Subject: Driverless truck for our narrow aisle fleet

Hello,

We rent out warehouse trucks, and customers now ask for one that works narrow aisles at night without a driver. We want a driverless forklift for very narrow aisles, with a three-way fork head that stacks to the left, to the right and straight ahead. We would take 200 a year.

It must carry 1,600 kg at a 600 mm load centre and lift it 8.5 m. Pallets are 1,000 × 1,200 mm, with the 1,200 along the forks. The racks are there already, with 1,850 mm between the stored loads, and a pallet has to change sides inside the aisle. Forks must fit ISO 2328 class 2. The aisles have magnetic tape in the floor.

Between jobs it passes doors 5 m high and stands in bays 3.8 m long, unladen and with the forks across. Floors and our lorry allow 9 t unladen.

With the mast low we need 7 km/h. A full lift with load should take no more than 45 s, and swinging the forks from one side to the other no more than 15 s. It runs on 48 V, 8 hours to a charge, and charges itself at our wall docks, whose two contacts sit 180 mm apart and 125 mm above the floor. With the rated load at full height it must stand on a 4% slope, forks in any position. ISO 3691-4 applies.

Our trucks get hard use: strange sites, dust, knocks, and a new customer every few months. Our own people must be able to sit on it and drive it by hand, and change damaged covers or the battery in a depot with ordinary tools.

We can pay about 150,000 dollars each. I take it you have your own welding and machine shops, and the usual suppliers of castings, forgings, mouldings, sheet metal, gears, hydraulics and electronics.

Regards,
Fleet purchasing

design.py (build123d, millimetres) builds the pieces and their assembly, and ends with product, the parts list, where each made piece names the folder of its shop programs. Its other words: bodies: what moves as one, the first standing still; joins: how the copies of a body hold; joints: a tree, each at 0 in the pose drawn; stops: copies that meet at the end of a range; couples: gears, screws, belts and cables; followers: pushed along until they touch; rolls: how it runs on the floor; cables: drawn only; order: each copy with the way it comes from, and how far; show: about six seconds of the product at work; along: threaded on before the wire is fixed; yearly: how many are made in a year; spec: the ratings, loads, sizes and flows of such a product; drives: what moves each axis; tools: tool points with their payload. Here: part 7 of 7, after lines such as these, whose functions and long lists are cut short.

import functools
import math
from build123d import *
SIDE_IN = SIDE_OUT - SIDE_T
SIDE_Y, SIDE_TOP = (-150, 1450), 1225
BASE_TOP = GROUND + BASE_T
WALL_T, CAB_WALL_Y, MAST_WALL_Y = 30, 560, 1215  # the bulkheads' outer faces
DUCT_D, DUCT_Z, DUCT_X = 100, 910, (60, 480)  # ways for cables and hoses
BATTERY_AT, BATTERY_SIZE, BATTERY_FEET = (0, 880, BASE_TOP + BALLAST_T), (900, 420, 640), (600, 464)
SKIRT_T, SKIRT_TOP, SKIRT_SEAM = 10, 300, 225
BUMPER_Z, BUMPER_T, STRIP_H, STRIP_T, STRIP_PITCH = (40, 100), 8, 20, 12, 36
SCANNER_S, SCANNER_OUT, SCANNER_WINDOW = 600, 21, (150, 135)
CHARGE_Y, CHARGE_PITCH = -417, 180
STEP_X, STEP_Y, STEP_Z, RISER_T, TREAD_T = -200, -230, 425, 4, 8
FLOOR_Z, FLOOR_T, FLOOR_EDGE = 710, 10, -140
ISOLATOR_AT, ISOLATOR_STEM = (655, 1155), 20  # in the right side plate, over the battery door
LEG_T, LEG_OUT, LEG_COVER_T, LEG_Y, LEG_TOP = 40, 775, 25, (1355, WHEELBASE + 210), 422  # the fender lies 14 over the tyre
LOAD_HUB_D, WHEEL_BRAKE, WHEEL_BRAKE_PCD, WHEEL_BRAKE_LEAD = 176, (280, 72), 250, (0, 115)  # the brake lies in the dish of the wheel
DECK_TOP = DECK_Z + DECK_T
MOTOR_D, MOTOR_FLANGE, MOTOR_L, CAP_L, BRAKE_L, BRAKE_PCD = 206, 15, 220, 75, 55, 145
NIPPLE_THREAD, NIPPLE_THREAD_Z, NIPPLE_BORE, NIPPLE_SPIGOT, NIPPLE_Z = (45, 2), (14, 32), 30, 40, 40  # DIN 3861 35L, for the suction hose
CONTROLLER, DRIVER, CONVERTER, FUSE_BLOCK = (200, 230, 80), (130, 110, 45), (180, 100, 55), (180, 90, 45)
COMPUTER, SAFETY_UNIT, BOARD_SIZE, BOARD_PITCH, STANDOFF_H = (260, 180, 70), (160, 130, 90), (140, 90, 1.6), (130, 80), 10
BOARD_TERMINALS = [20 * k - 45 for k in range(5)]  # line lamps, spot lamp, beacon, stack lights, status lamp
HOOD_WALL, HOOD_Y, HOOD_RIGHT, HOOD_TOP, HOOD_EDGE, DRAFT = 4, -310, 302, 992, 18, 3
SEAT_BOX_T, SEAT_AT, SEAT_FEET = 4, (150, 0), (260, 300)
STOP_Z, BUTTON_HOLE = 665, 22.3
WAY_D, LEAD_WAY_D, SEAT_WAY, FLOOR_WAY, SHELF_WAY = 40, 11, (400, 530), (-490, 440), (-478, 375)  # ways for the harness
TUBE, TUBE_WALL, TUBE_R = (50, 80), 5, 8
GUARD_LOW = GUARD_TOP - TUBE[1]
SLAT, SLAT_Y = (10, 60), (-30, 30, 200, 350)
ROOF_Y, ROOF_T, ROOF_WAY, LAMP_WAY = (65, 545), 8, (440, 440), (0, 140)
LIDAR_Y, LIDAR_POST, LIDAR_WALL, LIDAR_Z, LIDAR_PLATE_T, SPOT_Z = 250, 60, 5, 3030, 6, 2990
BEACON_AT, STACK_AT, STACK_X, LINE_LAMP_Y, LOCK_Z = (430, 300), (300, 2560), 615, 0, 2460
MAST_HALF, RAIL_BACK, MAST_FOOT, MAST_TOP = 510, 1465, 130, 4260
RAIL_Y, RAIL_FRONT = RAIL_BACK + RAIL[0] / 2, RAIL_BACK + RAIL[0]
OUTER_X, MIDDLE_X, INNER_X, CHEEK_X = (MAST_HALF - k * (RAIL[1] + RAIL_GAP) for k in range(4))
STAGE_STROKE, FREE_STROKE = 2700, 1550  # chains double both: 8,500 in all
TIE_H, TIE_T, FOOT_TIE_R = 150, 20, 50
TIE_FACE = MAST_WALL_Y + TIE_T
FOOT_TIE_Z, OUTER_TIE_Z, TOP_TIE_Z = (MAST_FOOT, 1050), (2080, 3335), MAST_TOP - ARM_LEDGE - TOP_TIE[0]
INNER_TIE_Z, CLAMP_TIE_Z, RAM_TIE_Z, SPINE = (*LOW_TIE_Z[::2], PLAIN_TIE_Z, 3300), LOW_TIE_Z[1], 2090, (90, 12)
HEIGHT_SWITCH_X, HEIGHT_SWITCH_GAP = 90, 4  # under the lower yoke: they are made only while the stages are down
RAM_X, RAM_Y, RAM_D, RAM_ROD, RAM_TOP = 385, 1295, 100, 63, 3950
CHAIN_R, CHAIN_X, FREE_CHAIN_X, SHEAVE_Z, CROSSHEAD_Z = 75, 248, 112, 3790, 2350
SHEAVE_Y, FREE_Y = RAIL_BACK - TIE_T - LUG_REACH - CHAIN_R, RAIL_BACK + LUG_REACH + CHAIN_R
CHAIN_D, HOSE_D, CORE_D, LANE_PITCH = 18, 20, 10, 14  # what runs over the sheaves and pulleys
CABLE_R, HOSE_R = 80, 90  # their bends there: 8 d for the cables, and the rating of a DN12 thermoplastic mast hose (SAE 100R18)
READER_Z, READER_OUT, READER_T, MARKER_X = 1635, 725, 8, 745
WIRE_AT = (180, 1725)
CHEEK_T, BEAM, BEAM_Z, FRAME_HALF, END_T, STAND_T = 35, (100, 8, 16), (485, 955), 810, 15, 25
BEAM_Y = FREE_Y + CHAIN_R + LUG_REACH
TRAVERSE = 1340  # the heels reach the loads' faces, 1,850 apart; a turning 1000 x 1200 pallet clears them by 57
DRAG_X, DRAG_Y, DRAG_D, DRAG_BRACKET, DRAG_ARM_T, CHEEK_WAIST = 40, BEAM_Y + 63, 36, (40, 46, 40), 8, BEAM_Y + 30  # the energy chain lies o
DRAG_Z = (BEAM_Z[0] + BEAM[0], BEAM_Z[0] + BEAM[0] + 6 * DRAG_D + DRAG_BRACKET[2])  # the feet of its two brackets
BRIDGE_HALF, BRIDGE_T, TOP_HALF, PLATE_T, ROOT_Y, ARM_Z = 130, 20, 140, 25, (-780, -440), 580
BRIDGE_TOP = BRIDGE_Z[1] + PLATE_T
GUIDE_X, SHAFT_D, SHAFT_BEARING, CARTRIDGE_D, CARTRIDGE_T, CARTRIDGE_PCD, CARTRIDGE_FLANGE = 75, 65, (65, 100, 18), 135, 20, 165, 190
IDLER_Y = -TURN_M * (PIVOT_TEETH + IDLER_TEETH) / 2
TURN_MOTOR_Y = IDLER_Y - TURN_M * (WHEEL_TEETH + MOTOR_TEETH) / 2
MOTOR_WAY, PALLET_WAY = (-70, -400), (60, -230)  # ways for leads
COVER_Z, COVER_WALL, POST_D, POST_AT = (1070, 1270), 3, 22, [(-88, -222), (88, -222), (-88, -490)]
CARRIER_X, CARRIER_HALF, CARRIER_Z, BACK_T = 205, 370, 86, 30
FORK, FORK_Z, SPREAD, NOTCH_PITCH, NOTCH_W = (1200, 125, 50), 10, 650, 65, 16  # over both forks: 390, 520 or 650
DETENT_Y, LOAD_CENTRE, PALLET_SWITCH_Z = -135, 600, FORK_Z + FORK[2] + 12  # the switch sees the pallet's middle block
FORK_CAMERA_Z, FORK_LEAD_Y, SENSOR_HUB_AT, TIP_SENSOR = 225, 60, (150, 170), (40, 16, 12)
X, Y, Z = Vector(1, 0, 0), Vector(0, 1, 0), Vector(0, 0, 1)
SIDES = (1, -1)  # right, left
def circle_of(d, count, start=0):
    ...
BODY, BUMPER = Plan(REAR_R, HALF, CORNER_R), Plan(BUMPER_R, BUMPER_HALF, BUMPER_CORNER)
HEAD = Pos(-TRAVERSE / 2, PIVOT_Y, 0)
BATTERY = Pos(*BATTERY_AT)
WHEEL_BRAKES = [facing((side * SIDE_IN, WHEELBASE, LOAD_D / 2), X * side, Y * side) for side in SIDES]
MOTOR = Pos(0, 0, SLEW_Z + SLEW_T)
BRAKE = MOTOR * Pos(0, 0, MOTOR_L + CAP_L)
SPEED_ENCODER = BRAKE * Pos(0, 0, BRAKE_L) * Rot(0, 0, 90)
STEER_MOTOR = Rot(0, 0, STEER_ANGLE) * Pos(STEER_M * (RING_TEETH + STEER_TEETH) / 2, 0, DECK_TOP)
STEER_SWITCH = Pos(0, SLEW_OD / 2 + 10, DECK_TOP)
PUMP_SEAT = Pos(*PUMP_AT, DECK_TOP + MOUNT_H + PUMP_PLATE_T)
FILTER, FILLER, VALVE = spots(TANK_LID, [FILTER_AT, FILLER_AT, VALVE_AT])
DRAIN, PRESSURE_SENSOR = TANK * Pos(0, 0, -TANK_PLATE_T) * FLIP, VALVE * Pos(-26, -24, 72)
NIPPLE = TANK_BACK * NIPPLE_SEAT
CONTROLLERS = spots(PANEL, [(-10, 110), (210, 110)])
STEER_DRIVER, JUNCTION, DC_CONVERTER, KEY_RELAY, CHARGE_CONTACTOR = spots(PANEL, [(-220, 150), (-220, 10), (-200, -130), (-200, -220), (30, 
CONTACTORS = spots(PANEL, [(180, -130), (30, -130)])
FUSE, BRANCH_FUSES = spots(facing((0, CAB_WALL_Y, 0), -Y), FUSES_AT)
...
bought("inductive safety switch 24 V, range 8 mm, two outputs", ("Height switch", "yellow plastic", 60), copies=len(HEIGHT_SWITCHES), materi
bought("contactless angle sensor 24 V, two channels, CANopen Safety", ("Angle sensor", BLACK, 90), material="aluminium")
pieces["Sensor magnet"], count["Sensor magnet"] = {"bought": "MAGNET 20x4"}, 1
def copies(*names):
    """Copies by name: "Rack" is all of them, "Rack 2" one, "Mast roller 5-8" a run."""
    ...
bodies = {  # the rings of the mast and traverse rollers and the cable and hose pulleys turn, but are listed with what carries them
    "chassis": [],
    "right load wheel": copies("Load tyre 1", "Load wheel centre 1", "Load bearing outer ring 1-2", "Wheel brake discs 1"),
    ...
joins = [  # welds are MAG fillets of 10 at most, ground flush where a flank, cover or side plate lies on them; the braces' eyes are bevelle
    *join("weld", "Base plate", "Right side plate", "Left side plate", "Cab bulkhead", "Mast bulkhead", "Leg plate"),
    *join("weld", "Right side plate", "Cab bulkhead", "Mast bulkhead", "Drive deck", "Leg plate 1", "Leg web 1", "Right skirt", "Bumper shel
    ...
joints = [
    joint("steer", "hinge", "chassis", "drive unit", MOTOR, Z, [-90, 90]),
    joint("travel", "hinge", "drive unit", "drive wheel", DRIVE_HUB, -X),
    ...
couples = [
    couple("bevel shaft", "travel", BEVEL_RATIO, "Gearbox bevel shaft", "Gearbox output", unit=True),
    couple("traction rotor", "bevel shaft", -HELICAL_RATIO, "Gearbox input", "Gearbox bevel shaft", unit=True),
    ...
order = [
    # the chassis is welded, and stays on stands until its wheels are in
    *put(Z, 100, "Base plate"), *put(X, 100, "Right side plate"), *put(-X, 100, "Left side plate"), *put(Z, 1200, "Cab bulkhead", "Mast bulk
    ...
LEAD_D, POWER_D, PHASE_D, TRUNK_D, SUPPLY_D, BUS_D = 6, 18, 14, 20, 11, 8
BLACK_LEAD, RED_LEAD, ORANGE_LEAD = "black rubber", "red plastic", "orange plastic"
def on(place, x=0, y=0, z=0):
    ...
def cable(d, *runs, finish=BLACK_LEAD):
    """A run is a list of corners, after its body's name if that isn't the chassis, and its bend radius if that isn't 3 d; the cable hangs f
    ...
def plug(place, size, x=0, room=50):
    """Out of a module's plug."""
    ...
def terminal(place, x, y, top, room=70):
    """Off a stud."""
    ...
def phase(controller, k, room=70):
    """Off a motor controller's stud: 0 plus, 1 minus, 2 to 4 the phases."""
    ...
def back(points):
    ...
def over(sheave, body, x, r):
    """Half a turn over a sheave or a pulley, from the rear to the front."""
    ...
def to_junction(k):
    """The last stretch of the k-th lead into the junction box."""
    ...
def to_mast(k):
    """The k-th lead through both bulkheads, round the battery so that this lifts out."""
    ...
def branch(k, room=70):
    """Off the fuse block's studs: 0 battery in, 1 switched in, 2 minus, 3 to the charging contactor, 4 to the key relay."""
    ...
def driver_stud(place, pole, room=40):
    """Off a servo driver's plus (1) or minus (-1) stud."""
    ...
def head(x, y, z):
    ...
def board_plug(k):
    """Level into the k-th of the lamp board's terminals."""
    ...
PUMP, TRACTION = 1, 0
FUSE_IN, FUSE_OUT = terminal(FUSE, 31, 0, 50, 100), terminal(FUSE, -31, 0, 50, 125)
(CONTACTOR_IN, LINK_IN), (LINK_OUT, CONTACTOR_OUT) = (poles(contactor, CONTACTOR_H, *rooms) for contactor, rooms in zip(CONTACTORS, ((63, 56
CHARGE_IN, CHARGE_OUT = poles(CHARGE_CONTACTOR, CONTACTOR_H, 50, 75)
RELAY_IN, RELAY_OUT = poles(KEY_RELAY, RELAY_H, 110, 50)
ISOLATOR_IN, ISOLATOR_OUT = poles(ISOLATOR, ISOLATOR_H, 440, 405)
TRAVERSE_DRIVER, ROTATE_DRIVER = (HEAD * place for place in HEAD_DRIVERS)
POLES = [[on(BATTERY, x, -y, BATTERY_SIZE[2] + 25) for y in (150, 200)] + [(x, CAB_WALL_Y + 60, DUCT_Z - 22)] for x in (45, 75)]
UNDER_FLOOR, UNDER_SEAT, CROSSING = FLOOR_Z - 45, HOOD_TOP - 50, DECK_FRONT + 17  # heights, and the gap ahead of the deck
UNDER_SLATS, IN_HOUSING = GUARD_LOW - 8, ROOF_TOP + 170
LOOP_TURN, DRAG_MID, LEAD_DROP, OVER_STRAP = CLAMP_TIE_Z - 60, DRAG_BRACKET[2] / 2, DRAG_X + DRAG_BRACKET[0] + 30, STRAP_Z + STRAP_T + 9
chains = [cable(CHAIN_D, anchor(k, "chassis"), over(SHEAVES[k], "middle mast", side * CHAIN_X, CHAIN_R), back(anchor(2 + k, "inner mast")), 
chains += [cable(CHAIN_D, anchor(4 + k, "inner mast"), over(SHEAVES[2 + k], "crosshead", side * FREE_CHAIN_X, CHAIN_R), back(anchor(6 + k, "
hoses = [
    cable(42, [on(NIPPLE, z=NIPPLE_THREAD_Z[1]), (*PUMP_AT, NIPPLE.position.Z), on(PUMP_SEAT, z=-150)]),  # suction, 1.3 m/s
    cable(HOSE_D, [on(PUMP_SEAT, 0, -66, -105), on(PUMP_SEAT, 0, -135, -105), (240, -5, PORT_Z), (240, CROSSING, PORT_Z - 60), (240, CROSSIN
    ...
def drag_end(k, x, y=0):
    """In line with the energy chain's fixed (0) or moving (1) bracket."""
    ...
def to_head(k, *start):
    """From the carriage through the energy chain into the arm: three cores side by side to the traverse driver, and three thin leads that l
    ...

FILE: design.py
def head_cable(k, start):
    """Clamped on the outer mast, the inner mast and the carriage, with a pulley between each two."""
    x = LANE_X - LANES[k]
    return cable(CORE_D, [*start, *to_mast(k), (x, SHEAVE_Y - CABLE_R, SIDE_TOP)], over(SHEAVES[0], "middle mast", x, CABLE_R),
                 ["inner mast", *[(x, y, z) for y, z in ((SHEAVE_Y + CABLE_R, CLAMP_TIE_Z + TIE_H), (SHEAVE_Y + CABLE_R, LOOP_TURN), (FREE_Y - CABLE_R, LOOP_TURN), (FREE_Y - CABLE_R, CLAMP_TIE_Z + TIE_H))]],
                 over(SHEAVES[2], "crosshead", x, CABLE_R), *to_head(k, *[(x, FREE_Y + CABLE_R, z) for z in (CABLE_CLAMPS[3].position.Z + 25, DRAG_Z[0] + DRAG_MID)]))


def bridge_lead(driver, x, room, z, *way):
    """Off a head driver's plug, and up or down to z."""
    start = plug(driver, DRIVER, x, room)
    return ["bridge", *start, (start[1].X, start[1].Y, z), *[head(*p) for p in way]]


def to_drive_unit(x, *end):
    """From the junction box up in front of the traction motor, with slack for the steering."""
    return cable(LEAD_D, [*back(to_junction(8)), (-330, CROSSING + 20, UNDER_FLOOR - 20), (x, CROSSING, UNDER_FLOOR - 20), (x, CROSSING, UNDER_SEAT - 15), (x, 130, UNDER_SEAT - 15)], ["drive unit", *end])


def lamp_way(k, *way):
    """From the lamp board down through the roof and under the slats."""
    x, y = LAMP_WAY[0] + 9 * k, LAMP_WAY[1]
    return [*back(board_plug(0)), (x, y, ROOF_TOP + 45), (x, y, UNDER_SLATS), *way]


def on_mast(k, side, *way):
    """The k-th lead from the junction box, and along the bulkhead to the corner of the outer mast."""
    z = DUCT_Z + 65 + 5 * k
    return cable(LEAD_D, [*back(to_junction(k + 1)), (-90, CAB_WALL_Y - 170, UNDER_FLOOR), *to_mast(k), (to_mast(k)[-1][0] + side * 30, TIE_FACE - 7, z), (side * (MIDDLE_X + 6), TIE_FACE - 7, z), *way])


def round_rail(side, shift):
    """Down outside the outer mast and round its front, over the leg."""
    x, y, z = side * (MAST_HALF + 22), RAIL_FRONT + 20 + shift, LEG_TOP + 15 + shift
    return [(x, RAM_Y, DUCT_Z + 60), (x, RAM_Y + 80, z), (x, y, z), (side * (MAST_HALF - 30), y, z)]


def to_hub(k, *way):
    """The k-th lead behind the carrier's back."""
    y, z = SENSOR_HUB_AT[0] - 28, SENSOR_HUB_AT[1] + 12 * k - 18
    return ["carrier", *way, head(CARRIER_REAR - 16, y - 35, z), head(CARRIER_REAR - 16, y, z)]


def console_lead(k, unit, end=None):
    """Five lie round a sixth."""
    shift = Vector((*circle_of(20, 5), (0, 0))[k])
    return cable(LEAD_D, [on(unit, z=-46), on(unit, z=-70), Vector(*SHELF_WAY, SIDE_TOP + 45) + shift, Vector(*SHELF_WAY, SIDE_TOP - 100) + shift,
                          Vector(*FLOOR_WAY, FLOOR_Z + 150) + shift, Vector(*FLOOR_WAY, STEP_Z) + shift, *(end or to_junction(k))])


# Rails
#   48 V, 350 Ah battery, through the lockable isolator and the 630 A fuse (95 mm2 leads): two main contactors of 600 A in series; before them the key relay (25 A fuse)
#     and the charging contacts (200 A fuse), dead until their contactor closes. The battery's CAN lead gives its charge, temperature and faults.
#   48 V switched: pump controller (370 A at 15 kW), traction controller (160 A, 330 A peak), steering driver (15 A, 30 A peak, 40 A fuse), traverse and rotate drivers (37 and 25 A, 105 A peak together, 100 A fuse).
#     Lifting while driving draws 545 A. The controllers share a 600 A limit over CAN: traction gives way to the pump and the head.
#   24 V, 30 A converter, behind the key relay: the junction box, whose fuses feed all that follows; about 20 A in all. With the key at off the computer has 30 s to shut down, then nothing draws.
# Drives
#   Traction motor: its controller, 3 x 35 mm2; encoder and thermistor on that controller's plug.
#   Traction brake (1.7 A), load wheel brakes (2.5 A each) and the holding valve's coil (1.5 A): from the junction box, through a relay of each safety channel.
#   Pump motor: its controller, 3 x 70 mm2; encoder and thermistor on one lead, the lowering coil (1.5 A) on another. No oil leaves the rams while the holding valve is shut.
#   Steering, traverse and rotate motors: each its servo driver, one hybrid cable for phases, brake and encoder.
#   The head takes 48 V by two single 16 mm2 cores, and 24 V, CAN, safe torque off and the carriage's chain switch by the bus cable. All three end on the traverse driver and are looped on to the rotate driver.
#   Traverse driver's plugs: traverse switch. Rotate driver's: angle sensor, sensor hub, marker lamps, the carriage's chain switch. Steering driver's: the steering switch, which counts the ring gear's teeth.
# Stop circuit
#   The four stop buttons, the three scanners, the contact strips, the seat switch, the key switch, the two height switches and the speed encoder reach the safety controller
#     through the junction box and the trunk; the height encoder and the angle sensor by CANopen Safety. Speed and direction choose the scanners' fields.
#   Each of its two channels drops one main contactor, whose mirror contact is read before every start, the drivers' safe torque off and the holding valve.
#   Stages down (both height switches made, and the height encoder under 3.1 m): all three brakes close, 1.1 m/s2 laden.
#   Raised, or if switches and encoder disagree: 2.5 km/h at most, and only with the forks at an end of their turn. The load wheel brakes close alone, 0.36 m/s2; the traction brake follows
#     at standstill, or after 2.5 s. With 1,600 kg at 8.5 m the drive wheel lifts at 0.87 m/s2 with the forks sideways and 0.50 with them ahead, so the load wheel brakes cannot overturn
#     the truck even when the supply fails: the traction brake loses its grip as its wheel is unloaded.
#   Either chain switch stops the lowering when its chain goes slack. The pressure sensor weighs the load and stops the lifting above 1,750 kg.
# Sensors and lamps
#   CAN and Ethernet, through the junction box to the navigation computer: battery, tape reader, height encoder, code reader, mast top sensor, pedals, steering wheel, joystick, display. Direct: lidar, camera, antennas.
#   Sensor hub, on the carrier: the fork camera finds the pallet's pockets, the two tip sensors stop the traverse at an obstacle or a full bay, the pallet switch tells that the pallet is home.
#   Lamp board (CAN, 24 V, 3 A): line lamps, spot lamp, beacon, stack lights, status lamp. The fans run from the junction box.
cables = [
    *chains, *hoses,
    cable(1.5, [on(WIRE_ENCODER, z=150), on(WIRE_ENCODER, z=170)], ["carriage", (*WIRE_AT, BEAM_Z[0] - 20), (*WIRE_AT, BEAM_Z[0])], finish="steel"),  # draw wire
    # 48 V
    cable(POWER_D, [POLES[0][0], (45, ISOLATOR_AT[0], POLES[0][0].Z), *back(ISOLATOR_IN)], finish=RED_LEAD),
    cable(POWER_D, [*ISOLATOR_OUT, *[(ISOLATOR_OUT[1].X, y, DUCT_Z + 20) for y in (ISOLATOR_AT[0], CAB_WALL_Y - 25)], (FUSE_IN[1].X, FUSE_IN[1].Y, DUCT_Z + 20), *back(FUSE_IN)], finish=RED_LEAD),
    *[cable(POWER_D, [*source, *back(end)], finish=RED_LEAD) for source, end in ((FUSE_OUT, CONTACTOR_IN), (LINK_IN, LINK_OUT))],
    *[cable(POWER_D, [*CONTACTOR_OUT, *back(phase(k, 0, 112))], finish=RED_LEAD) for k in (PUMP, TRACTION)],
    cable(POWER_D, [*POLES[1], (75, phase(PUMP, 1, 115)[1].Y, DUCT_Z - 22), *back(phase(PUMP, 1, 115))]),
    cable(POWER_D, [*phase(PUMP, 1, 140), *back(phase(TRACTION, 1, 140))]),
    *[cable(PHASE_D, [on(CHARGER, side * CHARGE_PITCH / 2, y, 28) for y in (17, 130)] + [(side * 310, y, BUMPER_Z[1] + 28) for y in (-150, 230)] + [(x, CROSSING + 20, SKIRT_TOP - 80), *back(end)], finish=finish)
      for side, x, end, finish in ((1, 60, CHARGE_OUT, RED_LEAD), (-1, -300, phase(TRACTION, 1, 140), BLACK_LEAD))],  # charging
    *[cable(BUS_D, [*source, *back(terminal(DC_CONVERTER, x, CONVERTER[1] / 2 - 30, CONVERTER[2]))], finish=finish) for source, x, finish in ((RELAY_OUT, 15, RED_LEAD), (phase(TRACTION, 1), -15, BLACK_LEAD))],
    cable(BUS_D, [*branch(4, 140), *back(RELAY_IN)], finish=RED_LEAD),
    cable(4, [on(KEY_RELAY, -34, 0, 30), on(KEY_RELAY, -60, 0, 30), on(KEY_RELAY, -60, 0, 90), *back(terminal(DC_CONVERTER, -15, CONVERTER[1] / 2 - 30, CONVERTER[2], 45))]),  # its coil's minus
    *[cable(d, [*source, *back(end)], finish=finish) for d, source, end, finish in ((PHASE_D, FUSE_OUT, branch(0, 130), RED_LEAD), (SUPPLY_D, CONTACTOR_OUT, branch(1, 147), RED_LEAD),
                                                                                    (SUPPLY_D, phase(PUMP, 1, 82), branch(2, 117), BLACK_LEAD), (PHASE_D, branch(3, 117), CHARGE_IN, RED_LEAD))],
    *[cable(BUS_D, [*plug(BRANCH_FUSES, FUSE_BLOCK, 5 * pole - 15, 165), (-60, CROSSING + 25 - 10 * pole, UNDER_FLOOR), *back(driver_stud(STEER_DRIVER, pole, 165 + 10 * pole))], finish=finish) for pole, finish in zip(SIDES, (RED_LEAD, BLACK_LEAD))],
    head_cable(0, plug(BRANCH_FUSES, FUSE_BLOCK, 20, 160)), head_cable(1, plug(BRANCH_FUSES, FUSE_BLOCK, 5, 160)), head_cable(2, [*back(to_junction(12)), (-100, CAB_WALL_Y - 170, UNDER_FLOOR)]),
    cable(DRAG_D, ["carriage", *[drag_end(0, -DRAG_BRACKET[0] * k) for k in (0.5, 1)]], ["bridge", *[drag_end(1, -DRAG_BRACKET[0] * k) for k in (1, 0.5)]], finish=BLACK),  # the energy chain
    *[cable(CORE_D, ["bridge", *driver_stud(TRAVERSE_DRIVER, pole), *back(driver_stud(ROTATE_DRIVER, pole))]) for pole in SIDES],
    cable(CORE_D, ["bridge", *plug(TRAVERSE_DRIVER, DRIVER, -28, 40), *back(plug(ROTATE_DRIVER, DRIVER, -28, 40))]),
    # motors
    *[cable(POWER_D, [*phase(PUMP, k, 60), on(PUMP_SEAT, -230, 25 * (3 - k) + 140, 210), on(PUMP_SEAT, -230, 25 * (3 - k), 210), on(PUMP_SEAT, -150, 25 * (3 - k), 210)], finish=ORANGE_LEAD) for k in (2, 3, 4)],
    *[cable(PHASE_D, [*phase(TRACTION, k, 60), (x - 60, CROSSING, UNDER_FLOOR), (x - 60, CROSSING, UNDER_SEAT), (x - 60, 130, UNDER_SEAT)],
            ["drive unit", on(MOTOR, 40, x, UNDER_SEAT - MOTOR.position.Z), on(MOTOR, 125, x, UNDER_SEAT - MOTOR.position.Z), on(MOTOR, 125, x, 200)], finish=ORANGE_LEAD) for k, x in zip((2, 3, 4), (-18, 0, 18))],
    cable(BUS_D, [*plug(CONTROLLERS[TRACTION], CONTROLLER, 15, 150), (-28, CROSSING, UNDER_FLOOR), (-28, CROSSING, UNDER_SEAT), (-28, 130, UNDER_SEAT)],
          ["drive unit", *[on(MOTOR, x, 32, UNDER_SEAT - MOTOR.position.Z) for x in (40, 138)], on(MOTOR, 138, 24, 200)]),
    to_drive_unit(-12, on(SPEED_ENCODER, z=56), on(SPEED_ENCODER, z=36)), to_drive_unit(-2, on(BRAKE, 45, 0, BRAKE_L + 50), on(BRAKE, 45, 0, BRAKE_L)),
    cable(LEAD_D, [*plug(CONTROLLERS[PUMP], CONTROLLER, 25), (150, CROSSING + 60, UNDER_FLOOR), on(PUMP_SEAT, -200, 60, 310), on(PUMP_SEAT, -104, 60, 310)]),
    cable(LEAD_D, [*plug(CONTROLLERS[PUMP], CONTROLLER, 15), (160, 420, UNDER_FLOOR), *[on(VALVE, x, y, 110) for x, y in ((-90, -75), (18, -75), (18, -36))]]),  # lowering coil
    cable(LEAD_D, [on(VALVE, -40, 18, 110), on(VALVE, -110, 18, 110), (155, 410, UNDER_FLOOR - 20), (-330, 410, UNDER_FLOOR - 20), *to_junction(6)]),  # holding coil
    cable(LEAD_D, [on(PRESSURE_SENSOR, z=55), on(PRESSURE_SENSOR, z=85), on(PRESSURE_SENSOR, -70, 0, 85), (140, 400, UNDER_FLOOR - 10), (-330, 400, UNDER_FLOOR - 10), *to_junction(7)]),
    cable(12, [*plug(STEER_DRIVER, DRIVER, 0, 130), (-330, CROSSING, DECK_TOP + 50), (-60, 235, DECK_TOP + 50), (205, 200, DECK_TOP + 50), on(STEER_MOTOR, z=50) + Y * 52]),
    cable(12, bridge_lead(ROTATE_DRIVER, 40, 65, 860, (-20, TURN_MOTOR_Y - 51, 860))),
    cable(12, bridge_lead(TRAVERSE_DRIVER, 0, 75, 890, (*MOTOR_WAY, 980), (*MOTOR_WAY, BRIDGE_TOP + 50), (-50, MOTOR_WAY[1], BRIDGE_TOP + CARTRIDGE_T + 68))),
    # 24 V, CAN and the stop circuit
    *[cable(BUS_D, [*source, *to_junction(k)]) for k, source in enumerate((plug(DC_CONVERTER, CONVERTER, 0, 80), plug(STEER_DRIVER, DRIVER, -15, 80), plug(CONTROLLERS[0], CONTROLLER, -15, 70), plug(CONTROLLERS[1], CONTROLLER, -15, 80)), 5)],
    *[cable(LEAD_D, [on(unit, -34, 0, 60), on(unit, -75, 0, 60), on(unit, -75, 70, 135), *to_junction(9)]) for unit in CONTACTORS],
    cable(LEAD_D, [on(CHARGE_CONTACTOR, -34, 0, 60), on(CHARGE_CONTACTOR, -90, 0, 60), *to_junction(9)]),
    cable(LEAD_D, [*[on(BATTERY, 100, -y, BATTERY_SIZE[2] + 25) for y in (150, 200)], *[(95, y, DUCT_Z - 5) for y in (CAB_WALL_Y + 60, CAB_WALL_Y - 130)], (95, CROSSING + 60, UNDER_FLOOR - 30), (-330, CROSSING + 60, UNDER_FLOOR - 30), *to_junction(2)]),
    console_lead(5, KEY_SWITCH, [on(KEY_RELAY, -90, 10, 100), on(KEY_RELAY, -90, 10, 22), on(KEY_RELAY, -34, 10, 22)]),  # the key takes 48 V from the relay and gives it back to its coil
    cable(TRUNK_D, [*back(to_junction(6)), (130, CROSSING + 40, SKIRT_TOP + 70), (130, CROSSING + 40, FLOOR_Z), (130, SEAT_WAY[1] + 10, UNDER_SEAT - 25), (*SEAT_WAY, UNDER_SEAT - 25), (*SEAT_WAY, HOOD_TOP + 60),
                    *[(SIDE_IN - TUBE[0] - TRUNK_D / 2, SEAT_WAY[1] - 20, z) for z in (SIDE_TOP + 90, GUARD_LOW - 150)], (*ROOF_WAY, GUARD_LOW), (*ROOF_WAY, IN_HOUSING),
                    *back(plug(SAFETY_CONTROLLER, SAFETY_UNIT, 0, 80))]),
    *[console_lead(k, unit) for k, unit in enumerate(CONTROLS)],
    cable(LEAD_D, [on(PEDALS), on(PEDALS, z=-45), (PEDALS.position.X, CROSSING + 40, UNDER_FLOOR), *to_junction(5)]),
    cable(LEAD_D, [on(SEAT, z=26), on(SEAT, z=-25), on(SEAT, 0, CROSSING, -25), (SEAT_AT[0], CROSSING, UNDER_FLOOR - 20), (-330, CROSSING + 20, UNDER_FLOOR - 20), *to_junction(8)]),
    cable(LEAD_D, [on(REAR_STOP, z=-46), on(REAR_STOP, z=-110), (-170, -190, STOP_Z), (-280, 0, STOP_Z), (-280, CROSSING + 40, STOP_Z), *to_junction(9)]),
    cable(LEAD_D, [on(STEER_SWITCH, z=25), on(STEER_SWITCH, z=75), (-350, CROSSING, DECK_TOP + 75), *back(plug(STEER_DRIVER, DRIVER, -8, 130))]),
    *[cable(LEAD_D, [on(fan, z=25), on(fan, z=70), (SIDE_IN - 15, -150, z), (SIDE_IN - 15, CROSSING - 25, z), (-330, CROSSING - 25, z), *to_junction(10)]) for fan, z in zip(FANS, (UNDER_FLOOR, UNDER_FLOOR + 10))],
    *[cable(BUS_D, [BODY.point(side * SCANNER_S, inset, BUMPER_Z[1] + 16) for inset in (27, 120)] + [(side * 330, CROSSING - 40, BUMPER_Z[1] + 60), (-380, CROSSING + 10, BUMPER_Z[1] + 90), *to_junction(11)]) for side in SIDES],
    cable(4, [BUMPER.point(-SCANNER_S + 10, -STRIP_T / 2, z) for z in (BUMPER_Z[1] - 2, BUMPER_Z[1] + 12)] + [BODY.point(-SCANNER_S + 65, inset, BUMPER_Z[1] + 12) for inset in (-15, 80)] + [(-400, CROSSING, BUMPER_Z[1] + 90), *to_junction(12)]),
    cable(4, [BUMPER.point(SCANNER_S, -STRIP_T / 2, BUMPER_Z[0] + 2 + z) for z in (STRIP_H, STRIP_PITCH)]),  # the two strips in series
    cable(LEAD_D, [on(TAPE_READER, -40, 0, 30), on(TAPE_READER, -40, 0, 55), (-200, CROSSING - 40, BASE_TOP + 60), *to_junction(12)]),
    # on the outer mast and the legs
    on_mast(3, 1, (MIDDLE_X + 6, TIE_FACE + 8, DUCT_Z + 125), *[(x, y, TOP_TIE_Z - 50) for x, y in ((MIDDLE_X + 6, TIE_FACE + 8), (MIDDLE_X + 6, TOP_UNIT.position.Y), (0, TOP_UNIT.position.Y))], on(TOP_UNIT)),
    on_mast(4, 1, *[(MAST_HALF - 45, RAM_Y + 40, z) for z in (DUCT_Z + 100, READER_Z - 120)], (MAST_HALF + 40, RAIL_BACK - 40, READER_Z - 70), on(READER, z=-70), on(READER)),
    on_mast(5, 1, *round_rail(1, 0), (MAST_HALF - 30, WIRE_AT[1], BASE_TOP + 60), on(WIRE_ENCODER, 65, 0, 60)),
    on_mast(6, 1, *round_rail(1, 8), *[(x, RAIL_FRONT + 28, BASE_TOP + 45) for x in (MAST_HALF - 30, 300)], (72, RAIL_FRONT + 28, BASE_TOP + 16), on(FRONT_SCANNER, -72, 0, 16), on(FRONT_SCANNER, -48, 0, 16)),
    *[on_mast(7 + k, side, *round_rail(side, 4), *[on(WHEEL_BRAKES[k], *WHEEL_BRAKE_LEAD, z) for z in (-75, 0)]) for k, side in enumerate(SIDES)],
    *[on_mast(9 + k, side, (side * (MAST_HALF - 32), RAM_Y, DUCT_Z + 115), *[on(FRONT_STOPS[k], 0, y, -36) for y in (-100, -8)]) for k, side in enumerate(SIDES)],
    *[cable(LEAD_D, [*back(to_junction(k)), (-90, CAB_WALL_Y - 170, UNDER_FLOOR), *to_mast(12 + k), to_mast(12 + k)[-1][:2] + (DUCT_Z - 150,), *[(side * HEIGHT_SWITCH_X, TIE_FACE + y, MAST_FOOT + z) for y, z in ((-7, 300), (15, 200), (15, 9))],
                     on(HEIGHT_SWITCHES[k], 0, -13, 9)]) for k, side in enumerate(SIDES)],
    cable(LEAD_D, [*back(to_junction(12)), (-90, CAB_WALL_Y - 170, UNDER_FLOOR), *to_mast(11), (CHAIN_X + SLACK_X, TIE_FACE + 17, DUCT_Z + 90), on(CHAIN_SWITCHES[0], 0, -35, 17)]),
    # on the carriage and the head
    *[cable(LEAD_D, *to_head(4 + side, on(marker), on(marker, z=-BEAM[0] / 2), on(BEAMS[1], 4 * side), on(BEAMS[1], 4 * side, -75), (4 * side, BEAM_Y - 25, DRAG_Z[0] + 190), (LEAD_DROP, DRAG_Y + 7 * side, DRAG_Z[0] + 130)))
      for side, marker in zip(SIDES, MARKERS)],
    cable(LEAD_D, *to_head(4, *[on(CHAIN_SWITCHES[1], -8, y, 17) for y in (45, 130)], (LEAD_DROP, DRAG_Y, DRAG_Z[0] + 110))),
    cable(4, bridge_lead(TRAVERSE_DRIVER, -42, 20, 870, (20, MOTOR_WAY[1] - 11, 940), *[(MOTOR_WAY[0], MOTOR_WAY[1] - 11, z) for z in (1000, BRIDGE_TOP + 160)], (-60, POST_AT[2][1], BRIDGE_TOP + 160), on(LIMIT_SWITCH, z=160), on(LIMIT_SWITCH, z=25))),
    cable(4, bridge_lead(ROTATE_DRIVER, -5, 20, 900, *[(MOTOR_WAY[0], MOTOR_WAY[1] + 11, z) for z in (980, OVER_STRAP)], (-50, IDLER_Y, OVER_STRAP), (-50, 0, OVER_STRAP), (-16, 0, OVER_STRAP))),
    cable(4, bridge_lead(ROTATE_DRIVER, -42, 20, ARM_Z + 100, (*PALLET_WAY, ARM_Z + 80), *[(x, y, ARM_Z - 85) for x, y in (PALLET_WAY, (0, PALLET_WAY[1]), (0, PALLET_WAY[1] + 20))]),
          ["carrier", head(-160, 0, ARM_Z - 85), head(-125, 0, ARM_Z - 85), *[head(x, y, SENSOR_HUB_AT[1]) for x, y in ((-125, 0), (0, SENSOR_HUB_AT[0]), (CARRIER_REAR - 30, SENSOR_HUB_AT[0]))]]),

    *[cable(4, to_hub(k, *[on(HEAD * unit, z=z) for z in (0, -BACK_T - 20)])) for k, unit in enumerate((PALLET_SWITCH, FORK_CAMERA))],
    *[cable(4, to_hub(2 + k, on(HEAD * FORKS[k], FORK[2] / 2, -side * FORK[1] / 2, FORK_CAMERA_Z), *[on(HEAD * FORK_LEAD_WAYS[k], z=z) for z in (30, -BACK_T - 20)])) for k, side in enumerate(SIDES)],  # from the tip sensors
    # in the sensor housing and on the guard
    cable(BUS_D, [*plug(SAFETY_CONTROLLER, SAFETY_UNIT, -18), *back(plug(NAV_COMPUTER, COMPUTER, 30, 70))]),
    cable(BUS_D, [*plug(SAFETY_CONTROLLER, SAFETY_UNIT, 18), *[on(BOARD, BOARD_TERMINALS[0], BOARD_SIZE[1] / 2 + y, z) for y, z in ((45, 100), (45, 7), (0, 7))]]),
    cable(BUS_D, [*plug(NAV_COMPUTER, COMPUTER, 10, 160), (-4, LIDAR_Y, IN_HOUSING + 60), on(LIDAR, -4)]),
    *[cable(5, [*plug(NAV_COMPUTER, COMPUTER, 6 * side - 30, 110), on(antenna, z=-130), on(antenna, z=-46)]) for side, antenna in zip(SIDES, ANTENNAS)],
    cable(LEAD_D, [*plug(NAV_COMPUTER, COMPUTER, -10), (0, LAMP_WAY[1] + 11, ROOF_TOP + 120), (0, LAMP_WAY[1] + 11, UNDER_SLATS), (0, SLAT_Y[0] - 22, UNDER_SLATS), (0, SLAT_Y[0] - 22, GUARD_MID.Z), on(CAMERA)]),
    *[cable(LEAD_D, lamp_way(side, (side * 60, LINE_LAMP_Y, UNDER_SLATS), (side * 160, LINE_LAMP_Y, GUARD_MID.Z), on(lamp))) for side, lamp in zip(SIDES, LINE_LAMPS)],
    cable(LEAD_D, [*back(board_plug(1)), (200, LIDAR_Y - 35, IN_HOUSING + 80), (5, LIDAR_Y, IN_HOUSING + 80), (5, LIDAR_Y, SPOT_Z), on(SPOT_LAMP)]),
    cable(LEAD_D, [*back(board_plug(2)), on(BEACON, -150, -85, -150), on(BEACON, z=-100), on(BEACON)]),
    *[cable(LEAD_D, [*back(board_plug(3)), (240, 215, STACK_AT[1] + 20), on(stack, z=-80), on(stack)]) for stack in STACKS],
    cable(LEAD_D, [*back(board_plug(4)), on(STATUS_LAMP, 200, 0, -100), on(STATUS_LAMP, z=-100), on(STATUS_LAMP, z=-46)]),
]

product = {
    "name": "Driverless very narrow aisle forklift with three-way fork head",
    "yearly": 200,
    "pieces": pieces,
    "bodies": bodies,
    "joins": joins,
    "joints": joints,
    "couples": couples,
    "followers": [{"joint": "detent", "between": copies("Detent pin", "Detent cam"), "toward": -1}],  # it only takes up the backlash at the two ends: the motor's brake holds the forks
    "stops": [{"joint": name, "at": value, "between": copies(a, b)} for name, value, a, b in (
        ("main lift", 0, "Stage rail 1", "Mast foot"), ("main lift", STAGE_STROKE, "Lift ram rod 1", "Lift ram barrel 1"), ("free lift", 0, "Free lift rod", "Free lift barrel"),
        ("free lift", FREE_STROKE, "Free lift rod", "Free lift barrel"), ("traverse", 0, "Bridge side 2", "Buffer 3"), ("traverse", TRAVERSE, "Bridge side 1", "Buffer 1"),
        ("inner mast", STAGE_STROKE, "Side roller 6", "Buffer 7"), ("carriage", 2 * FREE_STROKE, "Side roller 10", "Buffer 9"), ("rotate", 0, "Carrier back", "Buffer 5"), ("rotate", 180, "Carrier back", "Buffer 6"))],
    "drives": [  # rated and peak follow from each motor and its gearing, the rams' from 140 and 160 bar
        {"joint": "travel", "by": copies("Traction stator", "Traction rotor"), "rated": 580, "peak": 1400, "speed": 667, "brake": True},
        {"joint": "steer", "by": copies("Steering motor", "Steering shaft"), "rated": 450, "peak": 900, "speed": 45, "brake": True},
        # both lift rams push together and are rated as one; the brake of each lift is its holding valve
        {"joint": "main lift", "by": copies("Lift ram barrel 1", "Lift ram rod 1"), "rated": 87000, "peak": 99000, "speed": 138, "brake": True},
        {"joint": "free lift", "by": copies("Free lift barrel", "Free lift rod"), "rated": 70000, "peak": 80000, "speed": 170, "brake": True},
        {"joint": "traverse", "by": copies("Traverse motor", "Traverse motor sleeve"), "rated": 7000, "peak": 10000, "speed": 185, "brake": True},
        {"joint": "rotate", "by": copies("Rotate motor", "Rotate motor shaft"), "rated": 1500, "peak": 2500, "speed": 18, "brake": True},
    ],
    "tools": [{"on": "Fork-1", "at": (HEAD * Pos(CARRIER_X + FORK[2] + LOAD_CENTRE, 0, FORK_Z + FORK[2])).position, "payload_kg": 1600}],
    "rolls": {"along": Y, "wheels": [["travel", "Drive tyre-1"], ["right load wheel", "Load tyre-1"], ["left load wheel", "Load tyre-2"]], "driven_by": "travel"},
    "cables": cables,
    "order": order,
    "show": [{"move": move, "seconds": seconds} for move, seconds in (
        ({"steer": 45}, 0.4), ({"steer": 0}, 0.4), ({"travel": 360}, 0.8),  # to the bay
        ({"free lift": FREE_STROKE}, 0.8), ({"main lift": 1400}, 0.8),  # up to the shelf
        ({"traverse": TRAVERSE}, 0.8), ({"main lift": 1450}, 0.3), ({"traverse": 0}, 0.8),  # into the pallet, lift it, and back
        ({"traverse": 60, "rotate": 35}, 0.3), ({"traverse": TRAVERSE - 60, "rotate": 145}, 0.9), ({"traverse": TRAVERSE, "rotate": 180}, 0.3))],  # the forks change sides within the aisle
    "spec": {"grams": 7100000,
             "volts": 48, "run_hours": 8,
             "flows": [{"of": "hydraulic oil", "bar": 0, "in": on(NIPPLE, z=-1), "out": on(NIPPLE, z=NIPPLE_THREAD_Z[1] - 2), "bore": 28}]},  # from the tank to the pump's hose
}
